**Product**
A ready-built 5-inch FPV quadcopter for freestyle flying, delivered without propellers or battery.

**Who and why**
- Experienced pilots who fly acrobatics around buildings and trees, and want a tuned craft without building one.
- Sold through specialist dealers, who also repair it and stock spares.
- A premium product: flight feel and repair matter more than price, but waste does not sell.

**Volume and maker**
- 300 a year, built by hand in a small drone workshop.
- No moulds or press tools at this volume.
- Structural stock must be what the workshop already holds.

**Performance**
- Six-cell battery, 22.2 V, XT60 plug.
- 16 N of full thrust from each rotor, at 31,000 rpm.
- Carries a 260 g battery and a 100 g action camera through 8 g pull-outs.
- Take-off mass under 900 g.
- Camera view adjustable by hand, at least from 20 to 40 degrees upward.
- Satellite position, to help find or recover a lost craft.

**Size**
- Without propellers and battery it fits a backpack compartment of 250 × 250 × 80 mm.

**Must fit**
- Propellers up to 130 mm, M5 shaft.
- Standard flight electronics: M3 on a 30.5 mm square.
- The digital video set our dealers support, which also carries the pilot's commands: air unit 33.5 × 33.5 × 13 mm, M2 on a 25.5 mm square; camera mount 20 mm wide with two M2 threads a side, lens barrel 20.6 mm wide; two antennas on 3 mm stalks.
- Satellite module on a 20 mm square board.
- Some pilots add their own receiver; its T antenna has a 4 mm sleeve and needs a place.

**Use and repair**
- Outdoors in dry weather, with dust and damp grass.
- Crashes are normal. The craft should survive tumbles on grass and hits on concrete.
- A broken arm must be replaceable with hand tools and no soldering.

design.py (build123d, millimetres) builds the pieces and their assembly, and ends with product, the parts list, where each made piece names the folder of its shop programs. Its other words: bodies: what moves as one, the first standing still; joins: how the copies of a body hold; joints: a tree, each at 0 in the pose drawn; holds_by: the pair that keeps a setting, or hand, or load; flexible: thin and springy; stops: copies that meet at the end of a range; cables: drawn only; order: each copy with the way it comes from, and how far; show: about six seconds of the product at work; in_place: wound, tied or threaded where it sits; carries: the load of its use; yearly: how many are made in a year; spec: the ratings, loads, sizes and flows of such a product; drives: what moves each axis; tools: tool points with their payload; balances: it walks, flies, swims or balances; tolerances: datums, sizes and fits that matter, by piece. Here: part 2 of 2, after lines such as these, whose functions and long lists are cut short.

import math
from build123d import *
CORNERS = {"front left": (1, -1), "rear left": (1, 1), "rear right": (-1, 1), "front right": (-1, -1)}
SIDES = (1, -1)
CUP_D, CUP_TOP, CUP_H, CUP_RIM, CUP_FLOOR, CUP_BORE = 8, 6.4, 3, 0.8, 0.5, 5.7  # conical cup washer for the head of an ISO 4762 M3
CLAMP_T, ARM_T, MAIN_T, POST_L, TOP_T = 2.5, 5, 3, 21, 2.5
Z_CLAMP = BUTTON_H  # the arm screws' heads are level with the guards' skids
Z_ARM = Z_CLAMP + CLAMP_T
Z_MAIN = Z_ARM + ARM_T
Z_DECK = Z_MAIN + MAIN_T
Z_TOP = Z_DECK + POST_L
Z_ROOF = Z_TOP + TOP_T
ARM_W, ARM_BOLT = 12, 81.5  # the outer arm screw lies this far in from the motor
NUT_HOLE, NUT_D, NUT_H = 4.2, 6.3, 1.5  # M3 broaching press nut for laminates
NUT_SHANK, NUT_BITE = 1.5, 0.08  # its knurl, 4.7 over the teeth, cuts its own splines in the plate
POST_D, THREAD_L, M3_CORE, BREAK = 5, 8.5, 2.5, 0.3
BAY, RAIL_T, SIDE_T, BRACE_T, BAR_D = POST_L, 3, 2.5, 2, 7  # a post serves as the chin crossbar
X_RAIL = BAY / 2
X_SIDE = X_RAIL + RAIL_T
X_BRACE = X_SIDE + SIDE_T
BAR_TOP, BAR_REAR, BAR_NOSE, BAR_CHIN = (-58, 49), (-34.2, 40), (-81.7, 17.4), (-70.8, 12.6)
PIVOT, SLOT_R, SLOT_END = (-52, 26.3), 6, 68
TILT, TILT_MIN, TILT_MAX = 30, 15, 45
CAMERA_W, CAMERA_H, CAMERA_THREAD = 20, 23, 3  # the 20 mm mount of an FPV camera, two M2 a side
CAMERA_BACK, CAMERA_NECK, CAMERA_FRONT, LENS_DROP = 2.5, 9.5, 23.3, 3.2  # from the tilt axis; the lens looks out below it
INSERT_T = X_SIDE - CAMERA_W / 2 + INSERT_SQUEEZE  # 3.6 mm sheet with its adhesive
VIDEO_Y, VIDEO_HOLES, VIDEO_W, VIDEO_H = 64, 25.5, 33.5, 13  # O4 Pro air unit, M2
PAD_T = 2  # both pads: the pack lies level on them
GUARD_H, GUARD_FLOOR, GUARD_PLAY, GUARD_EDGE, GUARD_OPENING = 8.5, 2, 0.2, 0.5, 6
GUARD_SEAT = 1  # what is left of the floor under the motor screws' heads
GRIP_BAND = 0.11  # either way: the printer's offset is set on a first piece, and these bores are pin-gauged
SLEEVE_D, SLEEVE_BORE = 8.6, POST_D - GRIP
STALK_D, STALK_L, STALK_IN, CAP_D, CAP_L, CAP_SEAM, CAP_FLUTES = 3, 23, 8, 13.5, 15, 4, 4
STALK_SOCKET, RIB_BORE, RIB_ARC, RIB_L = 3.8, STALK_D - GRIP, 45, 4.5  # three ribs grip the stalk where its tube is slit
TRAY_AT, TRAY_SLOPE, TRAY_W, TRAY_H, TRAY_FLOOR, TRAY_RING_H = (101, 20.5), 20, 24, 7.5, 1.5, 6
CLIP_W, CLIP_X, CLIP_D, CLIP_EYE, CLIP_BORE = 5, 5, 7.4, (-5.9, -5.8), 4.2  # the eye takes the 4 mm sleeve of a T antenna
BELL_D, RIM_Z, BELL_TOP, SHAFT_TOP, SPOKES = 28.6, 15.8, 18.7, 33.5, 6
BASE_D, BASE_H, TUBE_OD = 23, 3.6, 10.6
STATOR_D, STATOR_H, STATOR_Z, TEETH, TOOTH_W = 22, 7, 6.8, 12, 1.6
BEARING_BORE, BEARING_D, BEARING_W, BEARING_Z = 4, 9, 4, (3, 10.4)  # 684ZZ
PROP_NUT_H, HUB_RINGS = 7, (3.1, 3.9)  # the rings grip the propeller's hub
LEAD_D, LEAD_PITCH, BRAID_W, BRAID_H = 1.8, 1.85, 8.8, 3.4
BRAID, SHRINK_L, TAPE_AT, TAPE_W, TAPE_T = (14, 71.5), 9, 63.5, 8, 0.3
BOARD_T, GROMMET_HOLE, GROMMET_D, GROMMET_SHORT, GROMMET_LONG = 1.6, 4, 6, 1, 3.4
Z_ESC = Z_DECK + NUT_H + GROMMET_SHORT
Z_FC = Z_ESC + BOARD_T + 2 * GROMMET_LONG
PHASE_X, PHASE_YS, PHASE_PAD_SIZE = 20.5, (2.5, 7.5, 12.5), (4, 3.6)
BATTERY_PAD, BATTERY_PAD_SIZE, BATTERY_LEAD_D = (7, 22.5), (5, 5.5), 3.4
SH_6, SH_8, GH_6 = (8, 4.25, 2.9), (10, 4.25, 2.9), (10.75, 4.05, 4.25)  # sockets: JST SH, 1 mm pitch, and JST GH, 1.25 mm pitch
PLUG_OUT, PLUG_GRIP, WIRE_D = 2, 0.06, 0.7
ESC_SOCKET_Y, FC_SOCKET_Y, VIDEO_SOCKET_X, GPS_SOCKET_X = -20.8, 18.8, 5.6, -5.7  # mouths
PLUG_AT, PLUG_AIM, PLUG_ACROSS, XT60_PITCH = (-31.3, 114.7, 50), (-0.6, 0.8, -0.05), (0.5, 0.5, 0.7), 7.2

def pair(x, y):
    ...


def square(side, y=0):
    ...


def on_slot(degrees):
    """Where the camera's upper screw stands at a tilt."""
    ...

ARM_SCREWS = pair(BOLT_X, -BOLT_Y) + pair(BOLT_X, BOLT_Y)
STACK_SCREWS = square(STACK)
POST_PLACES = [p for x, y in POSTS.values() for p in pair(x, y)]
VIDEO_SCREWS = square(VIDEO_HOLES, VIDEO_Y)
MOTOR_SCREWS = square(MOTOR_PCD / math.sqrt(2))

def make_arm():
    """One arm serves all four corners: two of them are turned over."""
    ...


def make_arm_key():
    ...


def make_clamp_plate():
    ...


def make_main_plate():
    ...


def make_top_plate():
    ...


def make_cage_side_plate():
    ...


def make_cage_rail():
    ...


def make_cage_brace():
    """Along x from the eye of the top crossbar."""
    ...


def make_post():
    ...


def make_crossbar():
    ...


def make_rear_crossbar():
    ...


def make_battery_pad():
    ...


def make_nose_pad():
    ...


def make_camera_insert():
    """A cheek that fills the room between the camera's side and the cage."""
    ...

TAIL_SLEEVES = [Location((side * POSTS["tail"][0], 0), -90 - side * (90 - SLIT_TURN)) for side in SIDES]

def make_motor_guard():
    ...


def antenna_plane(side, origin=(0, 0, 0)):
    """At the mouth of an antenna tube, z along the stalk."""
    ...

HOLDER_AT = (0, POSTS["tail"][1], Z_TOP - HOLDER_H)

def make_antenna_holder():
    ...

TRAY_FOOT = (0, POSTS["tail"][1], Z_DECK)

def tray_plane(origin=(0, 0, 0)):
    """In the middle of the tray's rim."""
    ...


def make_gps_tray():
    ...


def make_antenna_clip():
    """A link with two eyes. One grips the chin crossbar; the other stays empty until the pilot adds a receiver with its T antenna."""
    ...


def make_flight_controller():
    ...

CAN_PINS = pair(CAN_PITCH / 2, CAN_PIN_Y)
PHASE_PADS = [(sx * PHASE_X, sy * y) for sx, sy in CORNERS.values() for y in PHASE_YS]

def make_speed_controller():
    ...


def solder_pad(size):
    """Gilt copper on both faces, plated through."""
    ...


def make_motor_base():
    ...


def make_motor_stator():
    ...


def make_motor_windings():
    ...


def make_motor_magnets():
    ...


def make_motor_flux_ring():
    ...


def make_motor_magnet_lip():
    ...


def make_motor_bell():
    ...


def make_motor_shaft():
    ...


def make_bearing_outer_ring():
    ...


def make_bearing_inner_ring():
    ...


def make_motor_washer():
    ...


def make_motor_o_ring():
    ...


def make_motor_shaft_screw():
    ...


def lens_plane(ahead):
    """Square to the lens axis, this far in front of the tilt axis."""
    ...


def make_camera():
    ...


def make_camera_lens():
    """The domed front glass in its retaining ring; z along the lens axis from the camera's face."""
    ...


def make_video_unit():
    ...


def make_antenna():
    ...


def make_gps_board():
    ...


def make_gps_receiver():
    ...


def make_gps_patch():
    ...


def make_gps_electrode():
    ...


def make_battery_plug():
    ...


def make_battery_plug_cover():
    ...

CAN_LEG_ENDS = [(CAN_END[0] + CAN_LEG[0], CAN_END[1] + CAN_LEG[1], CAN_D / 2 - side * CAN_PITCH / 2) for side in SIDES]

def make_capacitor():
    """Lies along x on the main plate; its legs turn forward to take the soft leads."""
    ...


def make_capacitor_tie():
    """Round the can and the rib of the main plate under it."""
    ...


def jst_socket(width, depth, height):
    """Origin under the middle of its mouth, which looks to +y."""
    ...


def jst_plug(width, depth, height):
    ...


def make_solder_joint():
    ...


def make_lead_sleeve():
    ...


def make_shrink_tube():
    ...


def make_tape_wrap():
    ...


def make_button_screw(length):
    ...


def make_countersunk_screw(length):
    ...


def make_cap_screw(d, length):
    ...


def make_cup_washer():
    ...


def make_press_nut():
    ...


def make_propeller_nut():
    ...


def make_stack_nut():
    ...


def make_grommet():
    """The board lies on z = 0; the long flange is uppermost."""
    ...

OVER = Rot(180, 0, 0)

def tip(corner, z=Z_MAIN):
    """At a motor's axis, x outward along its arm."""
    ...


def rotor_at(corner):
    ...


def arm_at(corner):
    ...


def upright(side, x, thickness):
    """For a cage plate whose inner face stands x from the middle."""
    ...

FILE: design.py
def sideways(side, x, place):
    """For a screw or washer on a cage face, z outward."""
    return Location((side * x, *place), (0, side * 90, 0))


CAMERA_AT = Location((0, *PIVOT), (-TILT, 0, 0))
BRACE_AT = Location(BAR_TOP, math.degrees(math.atan2(BAR_REAR[1] - BAR_TOP[1], BAR_REAR[0] - BAR_TOP[0])))
PLUG_PLACE = Location(Plane(PLUG_AT, x_dir=PLUG_ACROSS, z_dir=PLUG_AIM))
HARNESS_ENDS = [Location((0, ESC_SOCKET_Y, Z_ESC + BOARD_T), (0, 0, 180)), Location((0, -FC_SOCKET_Y, Z_FC)) * OVER]
VIDEO_SOCKET, GPS_SOCKET = [Location((x, FC_SOCKET_Y, Z_FC + BOARD_T)) for x in (VIDEO_SOCKET_X, GPS_SOCKET_X)]
CAGE_FACES = {BAR_TOP: X_BRACE + BRACE_T, BAR_REAR: X_BRACE + BRACE_T, BAR_CHIN: X_BRACE, BAR_NOSE: X_SIDE}

if __name__ == "__main__":
    arm, guard, post, crossbar = make_arm(), make_motor_guard(), make_post(), make_crossbar()
    side_plate, rail, brace, insert, clip = make_cage_side_plate(), make_cage_rail(), make_cage_brace(), make_camera_insert(), make_antenna_clip()
    base, stator, windings, magnets = make_motor_base(), make_motor_stator(), make_motor_windings(), make_motor_magnets()
    flux_ring, lip, bell, shaft = make_motor_flux_ring(), make_motor_magnet_lip(), make_motor_bell(), make_motor_shaft()
    outer_ring, inner_ring = make_bearing_outer_ring(), make_bearing_inner_ring()
    shaft_washer, o_ring, shaft_screw = make_motor_washer(), make_motor_o_ring(), make_motor_shaft_screw()
    sleeve, shrink, tape, solder, antenna = make_lead_sleeve(), make_shrink_tube(), make_tape_wrap(), make_solder_joint(), make_antenna()
    m3x10, m3x12, m3x30 = [make_button_screw(length) for length in (10, 12, 30)]
    m2x6, m2x8, cap_10, cap_12, cap_14 = [make_cap_screw(*size) for size in ((2, 6), (2, 8), (3, 10), (3, 12), (3, 14))]
    sunk_screw, washer = make_countersunk_screw(8), make_cup_washer()
    phase_pad, supply_pad = solder_pad(PHASE_PAD_SIZE), solder_pad(BATTERY_PAD_SIZE)
    press_nut, prop_nut, stack_nut, grommet = make_press_nut(), make_propeller_nut(), make_stack_nut(), make_grommet()
    socket_8, plug_8 = jst_socket(*SH_8), jst_plug(*SH_8)
    assembly = Compound(children=[
        Location((0, 0, Z_MAIN)) * make_main_plate(),  # Main plate-1
        Location((0, 0, Z_CLAMP)) * make_clamp_plate(),  # Clamp plate-1
        Location((0, 0, Z_ARM)) * make_arm_key(),  # Arm key-1
        *[arm_at(c) * arm for c in CORNERS],  # Arm
        *[Location((x, y, Z_DECK)) * press_nut for x, y in ARM_SCREWS + STACK_SCREWS],  # Press nut
        *[Location((x, y, Z_CLAMP)) * OVER * m3x12 for x, y in ARM_SCREWS],  # Arm screw, thread lock
        *[Location((x, y, Z_CLAMP)) * OVER * m3x30 for x, y in STACK_SCREWS],  # Stack screw, thread lock
        *[Location((x, y, Z_DECK)) * post for x, y in POST_PLACES],  # Post
        *[Location((x, y, Z_MAIN)) * OVER * m3x10 for x, y in POST_PLACES],  # Post screw, thread lock
        Location((0, 0, Z_TOP)) * make_top_plate(),  # Top plate-1
        *[Location((x, y, Z_ROOF)) * sunk_screw for x, y in POST_PLACES],  # Top screw, thread lock
        Location((0, 0, Z_ROOF)) * make_battery_pad(),  # Battery pad-1
        Location((0, 0, Z_ROOF)) * make_nose_pad(),  # Nose pad-1
        *[tip(c, Z_ARM - GUARD_FLOOR) * guard for c in CORNERS],  # Motor guard
        *[tip(c, Z_ARM - GUARD_SEAT) * Pos(x, y) * OVER * m3x10 for c in CORNERS for x, y in MOTOR_SCREWS],  # Motor screw, thread lock
        *[tip(c) * base for c in CORNERS],  # Motor base
        *[tip(c) * stator for c in CORNERS],  # Motor stator
        *[tip(c) * windings for c in CORNERS],  # Motor windings
        *[tip(c, Z_MAIN + z) * outer_ring for c in CORNERS for z in BEARING_Z],  # Motor bearing outer ring
        *[tip(c, Z_MAIN + z) * inner_ring for c in CORNERS for z in BEARING_Z],  # Motor bearing inner ring
        *[rotor_at(c) * shaft for c in CORNERS],  # Motor shaft
        *[rotor_at(c) * bell for c in CORNERS],  # Motor bell
        *[rotor_at(c) * flux_ring for c in CORNERS],  # Motor flux ring
        *[rotor_at(c) * magnets for c in CORNERS],  # Motor magnets
        *[rotor_at(c) * lip for c in CORNERS],  # Motor magnet lip
        *[rotor_at(c) * shaft_washer for c in CORNERS],  # Motor shaft washer
        *[rotor_at(c) * o_ring for c in CORNERS],  # Motor O-ring
        *[rotor_at(c) * shaft_screw for c in CORNERS],  # Motor shaft screw
        *[tip(c, Z_MAIN + SHAFT_TOP - PROP_NUT_H) * prop_nut for c in CORNERS],  # Shaft lock nut
        *[tip(c) * sleeve for c in CORNERS],  # Lead sleeve
        *[tip(c) * Pos(-x, 0) * shrink for c in CORNERS for x in (BRAID[0], BRAID[1] - SHRINK_L)],  # Shrink tube
        *[tip(c) * tape for c in CORNERS],  # Tape wrap
        Location((0, 0, Z_ESC)) * make_speed_controller(),  # Speed controller-1
        *[Location((x, y, Z_ESC)) * phase_pad for x, y in PHASE_PADS],  # Speed controller motor terminal
        *[Location((x, y, Z_ESC)) * supply_pad for x, y in pair(*BATTERY_PAD)],  # Speed controller supply terminal
        HARNESS_ENDS[0] * socket_8,  # Speed controller socket-1
        Location((0, 0, Z_FC)) * make_flight_controller(),  # Flight controller-1
        *[Location((x, y, Z_ESC)) * grommet for x, y in STACK_SCREWS],  # Lower grommet
        *[Location((x, y, Z_FC + BOARD_T)) * OVER * grommet for x, y in STACK_SCREWS],  # Upper grommet
        *[Location((x, y, Z_FC + BOARD_T + GROMMET_SHORT)) * stack_nut for x, y in STACK_SCREWS],  # Stack nut
        *[Location((x, y, Z_ESC + BOARD_T)) * solder for x, y in PHASE_PADS + pair(*BATTERY_PAD)],  # Solder joint
        Location((0, 0, Z_DECK)) * make_capacitor(),  # Capacitor-1
        Location((0, 0, Z_DECK)) * make_capacitor_tie(),  # Capacitor tie-1
        HARNESS_ENDS[1] * socket_8,  # Harness socket-1
        *[place * plug_8 for place in HARNESS_ENDS],  # Harness plug
        VIDEO_SOCKET * jst_socket(*SH_6),  # Signal socket-1
        VIDEO_SOCKET * jst_plug(*SH_6),  # Signal plug-1
        GPS_SOCKET * jst_socket(*GH_6),  # GPS socket-1
        GPS_SOCKET * jst_plug(*GH_6),  # GPS plug-1
        PLUG_PLACE * make_battery_plug(),  # Battery plug-1
        PLUG_PLACE * make_battery_plug_cover(),  # Battery plug cover-1
        Location((0, VIDEO_Y, Z_DECK)) * make_video_unit(),  # Video unit-1
        *[Location((x, y, Z_MAIN)) * OVER * m2x6 for x, y in VIDEO_SCREWS],  # Video unit screw, thread lock
        Location(TRAY_FOOT) * make_gps_tray(),  # GPS tray-1
        Location(tray_plane()) * make_gps_board(),  # GPS compass board-1
        Location(tray_plane()) * make_gps_receiver(),  # GPS receiver-1
        Location(tray_plane()) * make_gps_patch(),  # GPS patch-1
        Location(tray_plane()) * make_gps_electrode(),  # GPS patch electrode-1
        Location(HOLDER_AT) * make_antenna_holder(),  # Antenna holder-1
        *[Location(antenna_plane(side)) * antenna for side in SIDES],  # Antenna
        *[upright(side, X_SIDE, SIDE_T) * side_plate for side in SIDES],  # Cage side plate
        *[upright(side, X_RAIL, RAIL_T) * rail for side in SIDES],  # Cage rail
        *[upright(side, X_BRACE, BRACE_T) * BRACE_AT * brace for side in SIDES],  # Cage brace
        *[CAMERA_AT * upright(side, CAMERA_W / 2, INSERT_T) * insert for side in SIDES],  # Camera insert
        *[sideways(1, -X_RAIL, place) * crossbar for place in (BAR_TOP, BAR_NOSE)],  # Crossbar
        sideways(1, -X_RAIL, BAR_CHIN) * post,  # Chin crossbar-1
        sideways(1, -X_SIDE, BAR_REAR) * make_rear_crossbar(),  # Rear crossbar-1
        *[upright(side, CLIP_X, CLIP_W) * Pos(*BAR_CHIN) * clip for side in SIDES],  # Antenna clip
        *[sideways(side, x, place) * washer for side in SIDES for place, x in CAGE_FACES.items()],  # Cup washer
        *[sideways(side, CAGE_FACES[BAR_TOP] + CUP_FLOOR, BAR_TOP) * cap_14 for side in SIDES],  # Long cage screw, thread lock
        *[sideways(side, CAGE_FACES[place] + CUP_FLOOR, place) * cap_12 for side in SIDES for place in (BAR_REAR, BAR_CHIN)],  # Cage screw, thread lock
        *[sideways(side, CAGE_FACES[BAR_NOSE] + CUP_FLOOR, BAR_NOSE) * cap_10 for side in SIDES],  # Short cage screw, thread lock
        CAMERA_AT * make_camera(),  # Camera-1
        CAMERA_AT * Location(lens_plane(CAMERA_FRONT)) * make_camera_lens(),  # Camera lens-1
        *[sideways(side, X_BRACE, place) * m2x8 for side in SIDES for place in (PIVOT, on_slot(TILT))],  # Camera screw, thread lock
    ])


# ---- Product
def copies(name, count):
    return [f"{name}-{k + 1}" for k in range(count)]


def xyz(point):
    return [round(v, 2) for v in point]


def cable(d, finish, points, first="frame"):
    """A lead through points; only its first point may lie on another body."""
    points = [Vector(p) for p in points]
    legs = [b - a for a, b in zip(points, points[1:])]
    ways = [way.normalized() for way in (legs[0], *(a / a.dot(a) + b / b.dot(b) for a, b in zip(legs, legs[1:])), legs[-1])]
    return {"d": d, "finish": finish, "through": [[first if k == 0 else "frame", xyz(p), xyz(w)] for k, (p, w) in enumerate(zip(points, ways))]}


def at(place, *point):
    return (place * Pos(*point)).position


PHASE_WAYS = [[(19, 19.8, 19.6), (19.2, 13.5, 21), (19.2, 8, 19.6)], [(20.8, 18.8, 18.6), (19.9, 13.5, 19.2)], [(22.2, 17.8, 17.6)]]


def motor_leads(corner):
    sx, sy = CORNERS[corner]
    for k, way in enumerate(PHASE_WAYS):
        v = (1 - k) * sx * sy * LEAD_PITCH
        run = [at(tip(corner), -u, v, z) for u, z in ((9.7, 1.6), (BRAID[0], 1.6), (BRAID[1] - 6, 1.6), (BRAID[1] - 3.5, 1.6), (BRAID[1], 2), (76, 4.5), (ARM_BOLT - 1, 7.2))]
        yield cable(LEAD_D, "black rubber", run + [(sx * x, sy * y, z) for x, y, z in way + [(PHASE_X, PHASE_YS[k] + 1, Z_ESC + BOARD_T + 1.2)]])


def battery_lead(side, way):
    x, y = BATTERY_PAD
    rise = [(side * x, y, Z_ESC + BOARD_T + 1.8), (side * 6.5, 29, 22), (side * 6.4, 41, 27.8), (side * 5.5, 53, 33.8)]
    return cable(BATTERY_LEAD_D, "black rubber", rise + way + [at(PLUG_PLACE, side * XT60_PITCH / 2, 0, z) for z in (-3, 3)])


def capacitor_leads():
    """Soft and bowed: the board floats on its grommets, while the can is tied to the plate. Their bare ends turn down into the board."""
    ways = [[(3.9, 33.5, 15.2), (3.2, 30, 16.7), (2.7, 27, 17.4)], [(3.2, 33.5, 20), (1, 30, 19.9), (-1.2, 26.6, 18.6)]]
    for (x, y, z), way, pin in zip(CAN_LEG_ENDS, ways, CAN_PINS):
        yield cable(LEAD_D, "black rubber", [(x, y + 1, Z_DECK + z), *way, (*pin, Z_ESC + BOARD_T + LEAD_D / 2)])


# From -x to +x; pin 1 is the red wire
VIDEO_WIRES = ["yellow plastic", "brown plastic", "grey plastic", "white plastic", "black plastic", "red plastic"]
GPS_WIRES = ["black plastic", "white plastic", "blue plastic", "green plastic", "yellow plastic", "red plastic"]
HARNESS_WIRES = ["black plastic"] * 8
WIRE_Z = SH_8[2] / 2


def ribbon(wires, socket, way, pitch=1):
    """Wires side by side from a plug along way: (x, y, z, pitch)."""
    rows = [(*at(socket, 0, PLUG_OUT + out, WIRE_Z), pitch) for out in (0, 1)] + way
    return [cable(WIRE_D, finish, [(x + (k - (len(wires) - 1) / 2) * step, y, z) for x, y, z, step in rows]) for k, finish in enumerate(wires)]


HARNESS_LOOP = [(-26.6, 17), (-29.5, 16.1), (-32, 17.1), (-33, 19.6), (-32, 22.1), (-29.5, 23.1), (-26.6, 22.3),
                *[(-FC_SOCKET_Y - PLUG_OUT - out, Z_FC - WIRE_Z) for out in (2, 0)]]  # slack to pull either plug
VIDEO_FRONT, VIDEO_BACK = VIDEO_Y - VIDEO_W / 2, VIDEO_Y + VIDEO_W / 2
MOTOR = "brushless outrunner motor 2207, 1900 KV, shaft 5, 45 A, 25.2 V, sensorless"
AIR_UNIT = "digital video air unit O4 Pro with receiver, 7.4 to 26.4 V, 10 W"
CAMERA = "camera O4 Pro, 1/1.3 inch, 155 degrees"
GPS = "GPS module M10 with compass, 5 V 0.2 W"
XT60 = "XT60H battery plug, male, 60 A, with rear cover"
ESC = "4-in-1 brushless speed controller, 4 x 55 A, 3 to 6 cells (25.2 V), with current sensor, 30.5 mm holes"
PLATE = {"material": "phenolic laminate", "finish": "#38383a plastic"}
PRINTED = {"material": "PA12"}
BLACK_STEEL = {"finish": "blackened steel"}


def thread(male, d, pitch, start, end):
    return {"male": male, "d": d, "pitch": pitch, "from": xyz(start), "to": xyz(end)}


def tapped_ends(length):
    return [thread(False, 3, 0.5, (0, 0, 0), (0, 0, THREAD_L)), thread(False, 3, 0.5, (0, 0, length), (0, 0, length - THREAD_L))]


def gauged(d, places):
    return [{"at": xyz(place), "d": d, "size": [-GRIP_BAND, GRIP_BAND]} for place in places]


GAUGED_SLEEVES = gauged(SLEEVE_BORE, [at(place, 0, 0, TRAY_RING_H / 2) for place in TAIL_SLEEVES])
GAUGED_RIBS = gauged(RIB_BORE, [at(Location(antenna_plane(side, HOLDER_AT)), 0, 0, -RIB_L / 2) for side in SIDES])
STATOR_PARTS = ["Motor base", "Motor stator", "Motor windings"]
ROTOR_PARTS = ["Motor bell", "Motor shaft", "Motor flux ring", "Motor magnets", "Motor magnet lip", "Motor shaft washer", "Motor O-ring", "Motor shaft screw"]


def motor_copies(n, names, rings):
    return [f"{name}-{n}" for name in names] + [f"Motor bearing {r} ring-{2 * n - k}" for r in rings for k in (1, 0)]


ESC_TERMINALS = copies("Speed controller motor terminal", 12) + copies("Speed controller supply terminal", 2)
GPS_PARTS = ["GPS compass board-1", "GPS receiver-1", "GPS patch-1", "GPS patch electrode-1"]
UP, DOWN, LEFT, RIGHT = [0, 0, 1], [0, 0, -1], [1, 0, 0], [-1, 0, 0]


def put(names, way, travel=40):
    return {"put": [names] if isinstance(names, str) else names, "from": xyz(way), "travel": travel}


def cage_side(n, way):
    washers = copies("Cup washer", 8)[4 * n - 4:4 * n]
    screws = [f"Long cage screw, thread lock-{n}", f"Cage screw, thread lock-{2 * n - 1}", f"Cage screw, thread lock-{2 * n}", f"Short cage screw, thread lock-{n}"]
    return [put(f"Cage brace-{n}", way, 20), put(washers, way, 20), put(screws, way, 20), put([f"Camera screw, thread lock-{2 * n - 1}", f"Camera screw, thread lock-{2 * n}"], way, 20)]


product = {
    "name": "5-inch FPV freestyle quadcopter",
    "yearly": 300,
    "pieces": {
        "Main plate": {"folder": "main_plate", **PLATE},
        "Clamp plate": {"folder": "clamp_plate", **PLATE},
        "Arm key": {"folder": "arm_key", **PLATE},
        "Arm": {"folder": "arm", **PLATE},
        "Top plate": {"folder": "top_plate", **PLATE},
        "Cage side plate": {"folder": "cage_side_plate", **PLATE},
        "Cage rail": {"folder": "cage_rail", **PLATE},
        "Cage brace": {"folder": "cage_brace", **PLATE},
        "Post": {"folder": "post", "material": "aluminium 6061-T6", "finish": "black anodised", "threads": tapped_ends(POST_L)},
        "Crossbar": {"folder": "crossbar", "material": "aluminium 6061-T6", "finish": "red anodised", "threads": tapped_ends(BAY)},
        "Chin crossbar": {"folder": "post", "material": "aluminium 6061-T6", "finish": "black anodised", "threads": tapped_ends(POST_L)},
        "Rear crossbar": {"folder": "rear_crossbar", "material": "aluminium 6061-T6", "finish": "black anodised", "threads": tapped_ends(2 * X_SIDE)},
        "Battery pad": {"folder": "battery_pad", "material": "rubber EPDM", "finish": "#3a3b3e rubber"},
        "Nose pad": {"folder": "nose_pad", "material": "rubber EPDM", "finish": "#3a3b3e rubber"},
        "Camera insert": {"folder": "camera_insert", "material": "rubber EPDM", "finish": "black rubber"},
        "Motor guard": {"folder": "motor_guard", **PRINTED, "finish": "#262626 plastic"},
        "GPS tray": {"folder": "gps_tray", **PRINTED, "finish": "#262626 plastic"},
        "Antenna holder": {"folder": "antenna_holder", **PRINTED, "finish": "#e0202e plastic"},
        "Antenna clip": {"folder": "antenna_clip", **PRINTED, "finish": "#e0202e plastic"},
        "Flight controller": {"folder": "flight_controller", "material": "FR4", "finish": "black plastic"},
        "Speed controller": {"bought": ESC, "material": "FR4", "finish": "black plastic", "grams": 12},
        "Speed controller motor terminal": {"bought": ESC, "material": "copper", "finish": "brass", "grams": 0.08},
        "Speed controller supply terminal": {"bought": ESC, "material": "copper", "finish": "brass", "grams": 0.15},
        "Speed controller socket": {"bought": ESC, "material": "PA6", "finish": "#e6dfc4 plastic", "grams": 0.15},  # JST SH, 8 poles
        "Motor base": {"bought": MOTOR, "material": "aluminium 7075", "finish": "black anodised", "grams": 3.2,
                       "threads": [thread(False, 3, 0.5, (x, y, 0), (x, y, BASE_H)) for x, y in MOTOR_SCREWS]},
        "Motor stator": {"bought": MOTOR, "material": "electrical steel", "finish": "#39402f paint", "grams": 7.6},
        "Motor windings": {"bought": MOTOR, "material": "copper", "finish": "copper", "grams": 6.2},
        "Motor bearing outer ring": {"bought": MOTOR, "material": "bearing steel", "finish": "steel", "grams": 0.7},
        "Motor bearing inner ring": {"bought": MOTOR, "material": "bearing steel", "finish": "steel", "grams": 0.3},
        "Motor shaft": {"bought": MOTOR, "material": "titanium", "finish": "steel", "grams": 1.6,
                        "threads": [thread(True, 5, 0.8, (0, 0, SHAFT_TOP - 10), (0, 0, SHAFT_TOP))]},
        "Motor bell": {"bought": MOTOR, "material": "aluminium 7075", "finish": "red anodised", "inside": "black anodised", "grams": 1.4},
        "Motor flux ring": {"bought": MOTOR, "material": "steel", "finish": "#3c3c3f paint", "grams": 5.8},
        "Motor magnets": {"bought": MOTOR, "material": "neodymium", "finish": "blackened steel", "grams": 5.6},
        "Motor magnet lip": {"bought": MOTOR, "material": "aluminium 7075", "finish": "red anodised", "grams": 0.9},
        "Motor shaft washer": {"bought": MOTOR, "material": "brass", "finish": "brass", "grams": 0.03},
        "Motor O-ring": {"bought": MOTOR, "material": "rubber NBR", "finish": "black rubber", "grams": 0.02},
        "Motor shaft screw": {"bought": MOTOR, "material": "steel", "finish": "blackened steel", "grams": 0.4},
        # Parked on the shaft's end by its insert, until it draws a propeller hub of 6 to 7.5 down on the bell
        "Shaft lock nut": {"bought": "flanged nylon-insert propeller nut M5", "material": "steel", **BLACK_STEEL, "grams": 1.8,
                           "threads": [thread(False, 5, 0.8, (0, 0, 0), (0, 0, PROP_NUT_H))]},
        "Camera": {"bought": CAMERA, "material": "aluminium", "finish": "#37383c paint", "grams": 14,
                   "threads": [thread(False, 2, 0.4, (s * CAMERA_W / 2, 0, z), (s * (CAMERA_W / 2 - CAMERA_THREAD), 0, z)) for s in SIDES for z in (0, SLOT_R)]},
        "Camera lens": {"bought": CAMERA, "material": "glass", "finish": "#08140f plastic", "grams": 1.5},
        "Video unit": {"bought": AIR_UNIT, "material": "aluminium", "finish": "#303134 paint", "grams": 16.5,
                       "threads": [thread(False, 2, 0.4, (x, y, 0), (x, y, 4)) for x, y in square(VIDEO_HOLES)]},
        "Antenna": {"bought": "video antenna 5.8 GHz with coaxial stalk", "material": "PC", "finish": "#353535 plastic", "grams": 2.1},
        "GPS compass board": {"bought": GPS, "material": "FR4", "finish": "#2c5f9e plastic", "grams": 2.6},
        "GPS receiver": {"bought": GPS, "material": "FR4", "finish": "#4a5c3c plastic", "grams": 1.2},
        "GPS patch": {"bought": GPS, "material": "ceramic", "finish": "#d9ac80 paint", "grams": 3.6},
        "GPS patch electrode": {"bought": GPS, "material": "silver", "finish": "#e8e8ec paint", "grams": 0.1},
        "Battery plug": {"bought": XT60, "material": "PA6", "finish": "#fbd320 plastic", "grams": 3.6},
        "Battery plug cover": {"bought": XT60, "material": "PA6", "finish": "#55575b plastic", "grams": 0.7},
        "Capacitor": {"bought": "electrolytic capacitor 1000 uF 35 V, low ESR, 10 x 20", "material": "aluminium", "finish": "black plastic", "grams": 2.6},
        "Capacitor tie": {"bought": "cable tie 2.5 x 100, nylon, 80 N", "material": "PA6", "finish": "black plastic", "grams": 0.15, "flexible": True},
        "Harness socket": {"bought": "JST SH socket SM08B-SRSS-TB, 8 poles, 1 A", "material": "PA6", "finish": "#e6dfc4 plastic", "grams": 0.15},
        "Harness plug": {"bought": "JST SH plug SHR-08V, 8 poles, keyed, 1 A", "material": "PA6", "finish": "white plastic", "grams": 0.1},
        "Signal socket": {"bought": "JST SH socket SM06B-SRSS-TB, 6 poles, 1 A", "material": "PA6", "finish": "#e6dfc4 plastic", "grams": 0.12},
        "Signal plug": {"bought": "JST SH plug SHR-06V, 6 poles, keyed, 1 A", "material": "PA6", "finish": "white plastic", "grams": 0.08},
        "GPS socket": {"bought": "JST GH socket SM06B-GHS-TB, 6 poles, 1 A", "material": "PA6", "finish": "#e6dfc4 plastic", "grams": 0.25},  # no other plug of the craft fits it
        "GPS plug": {"bought": "JST GH plug GHR-06V-S, 6 poles, keyed, 1 A", "material": "PA6", "finish": "white plastic", "grams": 0.15},
        "Solder joint": {"bought": "solder SAC305", "material": "tin", "finish": "chrome", "grams": 0.08},
        "Lead sleeve": {"bought": "braided sleeving 6 mm, cut to 58", "material": "PET", "finish": "#303030 plastic", "grams": 0.3, "flexible": True},
        "Shrink tube": {"bought": "heat-shrink tube 9 mm, cut to 9", "material": "HDPE", "finish": "black rubber", "grams": 0.06, "flexible": True},
        "Tape wrap": {"bought": "cloth tape 8 mm", "material": "fabric", "finish": "#2a2a2a rubber", "grams": 0.08, "flexible": True},
        "Lower grommet": {"bought": "stack grommet M3, for a 4 mm hole", "material": "silicone", "finish": "black rubber", "grams": 0.12, "flexible": True},
        "Upper grommet": {"bought": "stack grommet M3, for a 4 mm hole", "material": "silicone", "finish": "black rubber", "grams": 0.12, "flexible": True},
        "Press nut": {"bought": "broaching press nut M3 with knurled shank, for a 4.2 hole", "material": "steel", **BLACK_STEEL, "grams": 0.35,
                      "threads": [thread(False, 3, 0.5, (0, 0, NUT_H), (0, 0, -NUT_SHANK))]},
        "Stack nut": {"bought": "ISO10511 M3", **BLACK_STEEL},
        # The frame shakes: each screw goes in with medium-strength thread lock
        "Arm screw, thread lock": {"bought": "ISO7380 M3x12", **BLACK_STEEL},
        "Stack screw, thread lock": {"bought": "ISO7380 M3x30", **BLACK_STEEL},  # threaded to the head
        "Post screw, thread lock": {"bought": "ISO7380 M3x10", **BLACK_STEEL},
        "Top screw, thread lock": {"bought": "ISO10642 M3x8", **BLACK_STEEL},
        "Motor screw, thread lock": {"bought": "ISO7380 M3x10", **BLACK_STEEL},
        "Long cage screw, thread lock": {"bought": "ISO4762 M3x14", **BLACK_STEEL},
        "Cage screw, thread lock": {"bought": "ISO4762 M3x12", **BLACK_STEEL},
        "Short cage screw, thread lock": {"bought": "ISO4762 M3x10", **BLACK_STEEL},
        "Cup washer": {"bought": "conical cup washer M3 for cap screws, 8 x 3", "material": "aluminium", "finish": "black anodised", "grams": 0.2},
        "Camera screw, thread lock": {"bought": "ISO4762 M2x8", **BLACK_STEEL},
        "Video unit screw, thread lock": {"bought": "ISO4762 M2x6", **BLACK_STEEL},
    },
    "tolerances": {
        "Antenna holder": {"features": GAUGED_SLEEVES + GAUGED_RIBS},
        "GPS tray": {"features": GAUGED_SLEEVES},
        "Antenna clip": {"features": gauged(SLEEVE_BORE, [(0, 0, CLIP_W / 2)])},
    },
    "bodies": {
        "frame": ["Main plate-1"],
        **{f"{c} rotor": motor_copies(n, ROTOR_PARTS + ["Shaft lock nut"], ["inner"]) for n, c in enumerate(CORNERS, 1)},
        "camera": ["Camera-1", "Camera lens-1", *copies("Camera insert", 2), *copies("Camera screw, thread lock", 4)],
    },
    "joins": [
        *[[nut, "Main plate-1", "press"] for nut in copies("Press nut", 8)],
        ["Battery pad-1", "Top plate-1", "glue"], ["Nose pad-1", "Top plate-1", "glue"],
        *[[insert, "Camera-1", "glue"] for insert in copies("Camera insert", 2)],  # self-adhesive
        *[[clip, "Chin crossbar-1", "press"] for clip in copies("Antenna clip", 2)],
        *[[antenna, "Antenna holder-1", "press"] for antenna in copies("Antenna", 2)],
        ["GPS compass board-1", "GPS tray-1", "snap"],
        *[["Capacitor tie-1", piece, "tie"] for piece in ("Capacitor-1", "Main plate-1")],
        *[[piece, post, "press"] for piece in ("Antenna holder-1", "GPS tray-1") for post in ("Post-5", "Post-6")],
        *[[f"Tape wrap-{n}", f"{name}-{n}", "glue"] for n in range(1, 5) for name in ("Arm", "Lead sleeve")],
        *[[f"Shrink tube-{k + 1}", f"Lead sleeve-{k // 2 + 1}", "crimp"] for k in range(8)],  # shrunk on by heat
        *[[terminal, "Speed controller-1", "glue"] for terminal in ESC_TERMINALS],  # copper, bonded to the laminate by its resin
        *[[joint, terminal, "solder"] for joint, terminal in zip(copies("Solder joint", 14), ESC_TERMINALS)],
        *[[part, "Flight controller-1", "solder"] for part in ["Harness socket-1", "Signal socket-1", "GPS socket-1"]],
        ["Harness plug-1", "Speed controller socket-1", "press"], ["Harness plug-2", "Harness socket-1", "press"],
        ["Signal plug-1", "Signal socket-1", "press"], ["GPS plug-1", "GPS socket-1", "press"],
    ],
    "joints": [
        *[{"name": f"{c} motor", "type": "hinge", "on": "frame", "moves": f"{c} rotor", "at": xyz(at(tip(c), 0, 0, STATOR_Z)), "axis": UP} for c in CORNERS],
        # Set by a fingertip with its four screws slack, against the drag of the inserts; then the screws clamp it
        {"name": "camera tilt", "type": "hinge", "on": "frame", "moves": "camera", "at": [0, *PIVOT], "axis": RIGHT, "range": [TILT_MIN - TILT, TILT_MAX - TILT],
         "holds_by": ["Camera insert-1", "Cage side plate-1"]},
    ],
    "stops": [{"joint": "camera tilt", "at": TILT_MIN - TILT, "between": ["Camera screw, thread lock-2", "Cage side plate-1"]},
              {"joint": "camera tilt", "at": TILT_MAX - TILT, "between": ["Camera-1", "Crossbar-1"]}],
    # 5.0 mN m an ampere: 20 A lasting, 45 A at full throttle and 31,000 rpm
    "drives": [{"joint": f"{c} motor", "by": [f"Motor stator-{n}", f"Motor bell-{n}"], "rated": 0.1, "peak": 0.23, "speed": 186000} for n, c in enumerate(CORNERS, 1)],
    "tools": [{"on": "Battery pad-1", "at": [0, 20, Z_ROOF + PAD_T], "payload_kg": 0.36}],  # a 260 g pack and 100 g more, under the pilot's strap
    "balances": True,

    # Supply rails
    #   VBAT 22.2 V (25.2 full), 10 A in a hover, 60 A lasting (the plug's rating), 180 A for seconds: six-cell pack, XT60, two 14 AWG leads, speed controller,
    #     capacitor on two 20 AWG leads; no fuse, but the flight controller reads the current and takes back the throttle when a burst lasts over 2 s
    #   12 V 2 A on the flight controller, from VBAT by the eight-wire harness: video unit, and the camera through it, 0.83 A at full power
    #   5 V 1 A and 3.3 V 0.3 A on the flight controller: GPS; processor, gyro, barometer and log memory
    # Each motor: one 55 A channel of the speed controller, commanded over the harness, and three 20 AWG leads; its position is read from the idle winding, and it brakes electrically
    # Video unit and pilot's commands: two serial ports, six wires on JST SH. GPS and compass: serial port and I2C, six wires on JST GH. Camera and antennas: coaxial leads
    # There is no switch or stop button: the handset disarms the motors, and pulling the XT60 isolates the craft
    "cables": [
        *[lead for c in CORNERS for lead in motor_leads(c)],
        battery_lead(-1, [(-5, 62, 40), (-4, 71, 43), (-3.5, 82, 45), (-6.8, 91.8, 47), (-15.5, 98.5, 48), (-25, 105, 48)]),
        battery_lead(1, [(4, 62, 40.4), (2.1, 71, 44), (0.8, 82.5, 47), (-1.7, 91.7, 50), (-7.8, 98, 53), (-18, 105, 54.5)]),
        *ribbon(HARNESS_WIRES, HARNESS_ENDS[0], [(0, y, z, 1) for y, z in HARNESS_LOOP]),
        *capacitor_leads(),
        *ribbon(VIDEO_WIRES, VIDEO_SOCKET, [(2.2, 29, 25.4, 0.8), (0, 38, 24.2, 0.8), (0, VIDEO_FRONT - 3, 23.4, 1), (0, VIDEO_FRONT, 23.4, 1)]),
        *ribbon(GPS_WIRES, GPS_SOCKET, [(-3.2, 29, 27, 0.8), (-1.8, 40, 27.5, 0.8), (-2, 60, 26.5, 0.8), (0, VIDEO_BACK, 26.2, 0.8), (0, 88, 22, 0.8),
                                        *[(*at(Location(tray_plane()), 0, y, -4), 0.8) for y in (-16, -11, -7)]], pitch=1.25),
        cable(2, "black rubber", [at(CAMERA_AT, 0, CAMERA_BACK, 3), (0, -41, 26.3), (0, -30, 29), (5, -14, 28), (-5, 1, 28), (3.5, 17, 29.4), (2, 38, 30.5), (2, 47, 29.5), (2, 54, Z_DECK + VIDEO_H)], "camera"),  # its wave is the slack for the tilt
        *[cable(1.2, "black rubber", [at(Location(antenna_plane(s)), 0, 0, -STALK_IN), at(Location(antenna_plane(s)), 0, 0, -15), (s * 3.6, 86, 22.5), (s * 5, VIDEO_BACK, 20.5)]) for s in SIDES],
    ],
    "order": [
        {"put": ["Main plate-1"]},
        put(copies("Press nut", 8), UP, 10), put(copies("Post", 6), UP), put(copies("Post screw, thread lock", 6), DOWN, 20),
        put("Arm key-1", DOWN, 20), put(copies("Arm", 4), DOWN, 20), put("Clamp plate-1", DOWN, 20),
        put(copies("Arm screw, thread lock", 4) + copies("Stack screw, thread lock", 4), DOWN),
        put(copies("Motor guard", 4), DOWN, 20),
        *[put(motor_copies(n, STATOR_PARTS + ROTOR_PARTS, ["outer", "inner"]), UP) for n in range(1, 5)],
        put(copies("Motor screw, thread lock", 16), DOWN, 20), put(copies("Shaft lock nut", 4), UP, 15),
        {"put": copies("Lead sleeve", 4), "in_place": "threaded"}, {"put": copies("Shrink tube", 8), "in_place": "threaded"}, {"put": copies("Tape wrap", 4), "in_place": "wound"},
        {"group": "speed controller", "steps": [
            {"put": ["Speed controller-1", "Speed controller socket-1", *ESC_TERMINALS]}, put(copies("Lower grommet", 4), UP, 10), put("Harness plug-1", (0, -1, 0), 10)]},
        put("@speed controller", UP), put(copies("Solder joint", 14), UP, 20),
        put("Capacitor-1", UP, 30), {"put": ["Capacitor tie-1"], "in_place": "tied"},
        {"group": "flight controller", "steps": [
            {"put": ["Flight controller-1"]}, put("Harness socket-1", DOWN, 10), put(["Signal socket-1", "GPS socket-1"], UP, 10), put(copies("Upper grommet", 4), DOWN, 10),
            put("Harness plug-2", (0, -1, 0), 10), put(["Signal plug-1", "GPS plug-1"], (0, 1, 0), 10)]},
        put("@flight controller", UP), put(copies("Stack nut", 4), UP, 15),
        put("Video unit-1", UP), put(copies("Video unit screw, thread lock", 4), DOWN, 15),  # the camera hangs on its lead until the cage is closed
        put("GPS tray-1", UP), put(GPS_PARTS, tray_plane().z_dir, 20), put("Antenna holder-1", UP, 20),
        *[put(f"Antenna-{n}", antenna_plane(s).z_dir, 15) for n, s in enumerate(SIDES, 1)],
        put("Top plate-1", (0, -0.2, 1), 30), put(copies("Top screw, thread lock", 6), UP, 15), put(["Battery pad-1", "Nose pad-1"], UP, 10),
        put(["Battery plug-1", "Battery plug cover-1"], PLUG_AIM, 20),  # soldered on once the leads have passed a window each
        {"group": "camera", "steps": [{"put": ["Camera-1", "Camera lens-1"]}, put("Camera insert-1", LEFT, 10), put("Camera insert-2", RIGHT, 10)]},
        {"group": "chin", "steps": [{"put": ["Chin crossbar-1"]}, put("Antenna clip-1", LEFT, 10), put("Antenna clip-2", RIGHT, 10)]},
        put("Cage side plate-2", RIGHT, 8), put("Cage rail-2", LEFT), put(copies("Crossbar", 2) + ["Rear crossbar-1"], LEFT), put("@chin", LEFT), put("@camera", LEFT),
        *cage_side(2, RIGHT), put("Cage rail-1", LEFT, 20), put("Cage side plate-1", LEFT, 8), *cage_side(1, LEFT),
    ],
    "show": [
        {"move": {"camera tilt": TILT_MAX - TILT}, "seconds": 1},
        {"move": {"camera tilt": TILT_MIN - TILT}, "seconds": 1},
        {"move": {"camera tilt": 0, **{f"{c} motor": 360 * math.prod(s) for c, s in CORNERS.items()}}, "seconds": 1.5},
        {"move": {f"{c} motor": 2880 * math.prod(s) for c, s in CORNERS.items()}, "seconds": 3, "steady": True},
    ],
    "carries": [{"on": ["Battery pad-1"], "newtons": 30}],  # pack and payload in an 8 g pull-out
    "spec": {
        "grams": 420,
        "volts": 22.2, "rpm": 31000, "use": "outdoor",
        "loads": [{"on": f"Motor base-{n}", "newtons": 16, "way": UP} for n in range(1, 5)],  # full thrust
    },
}
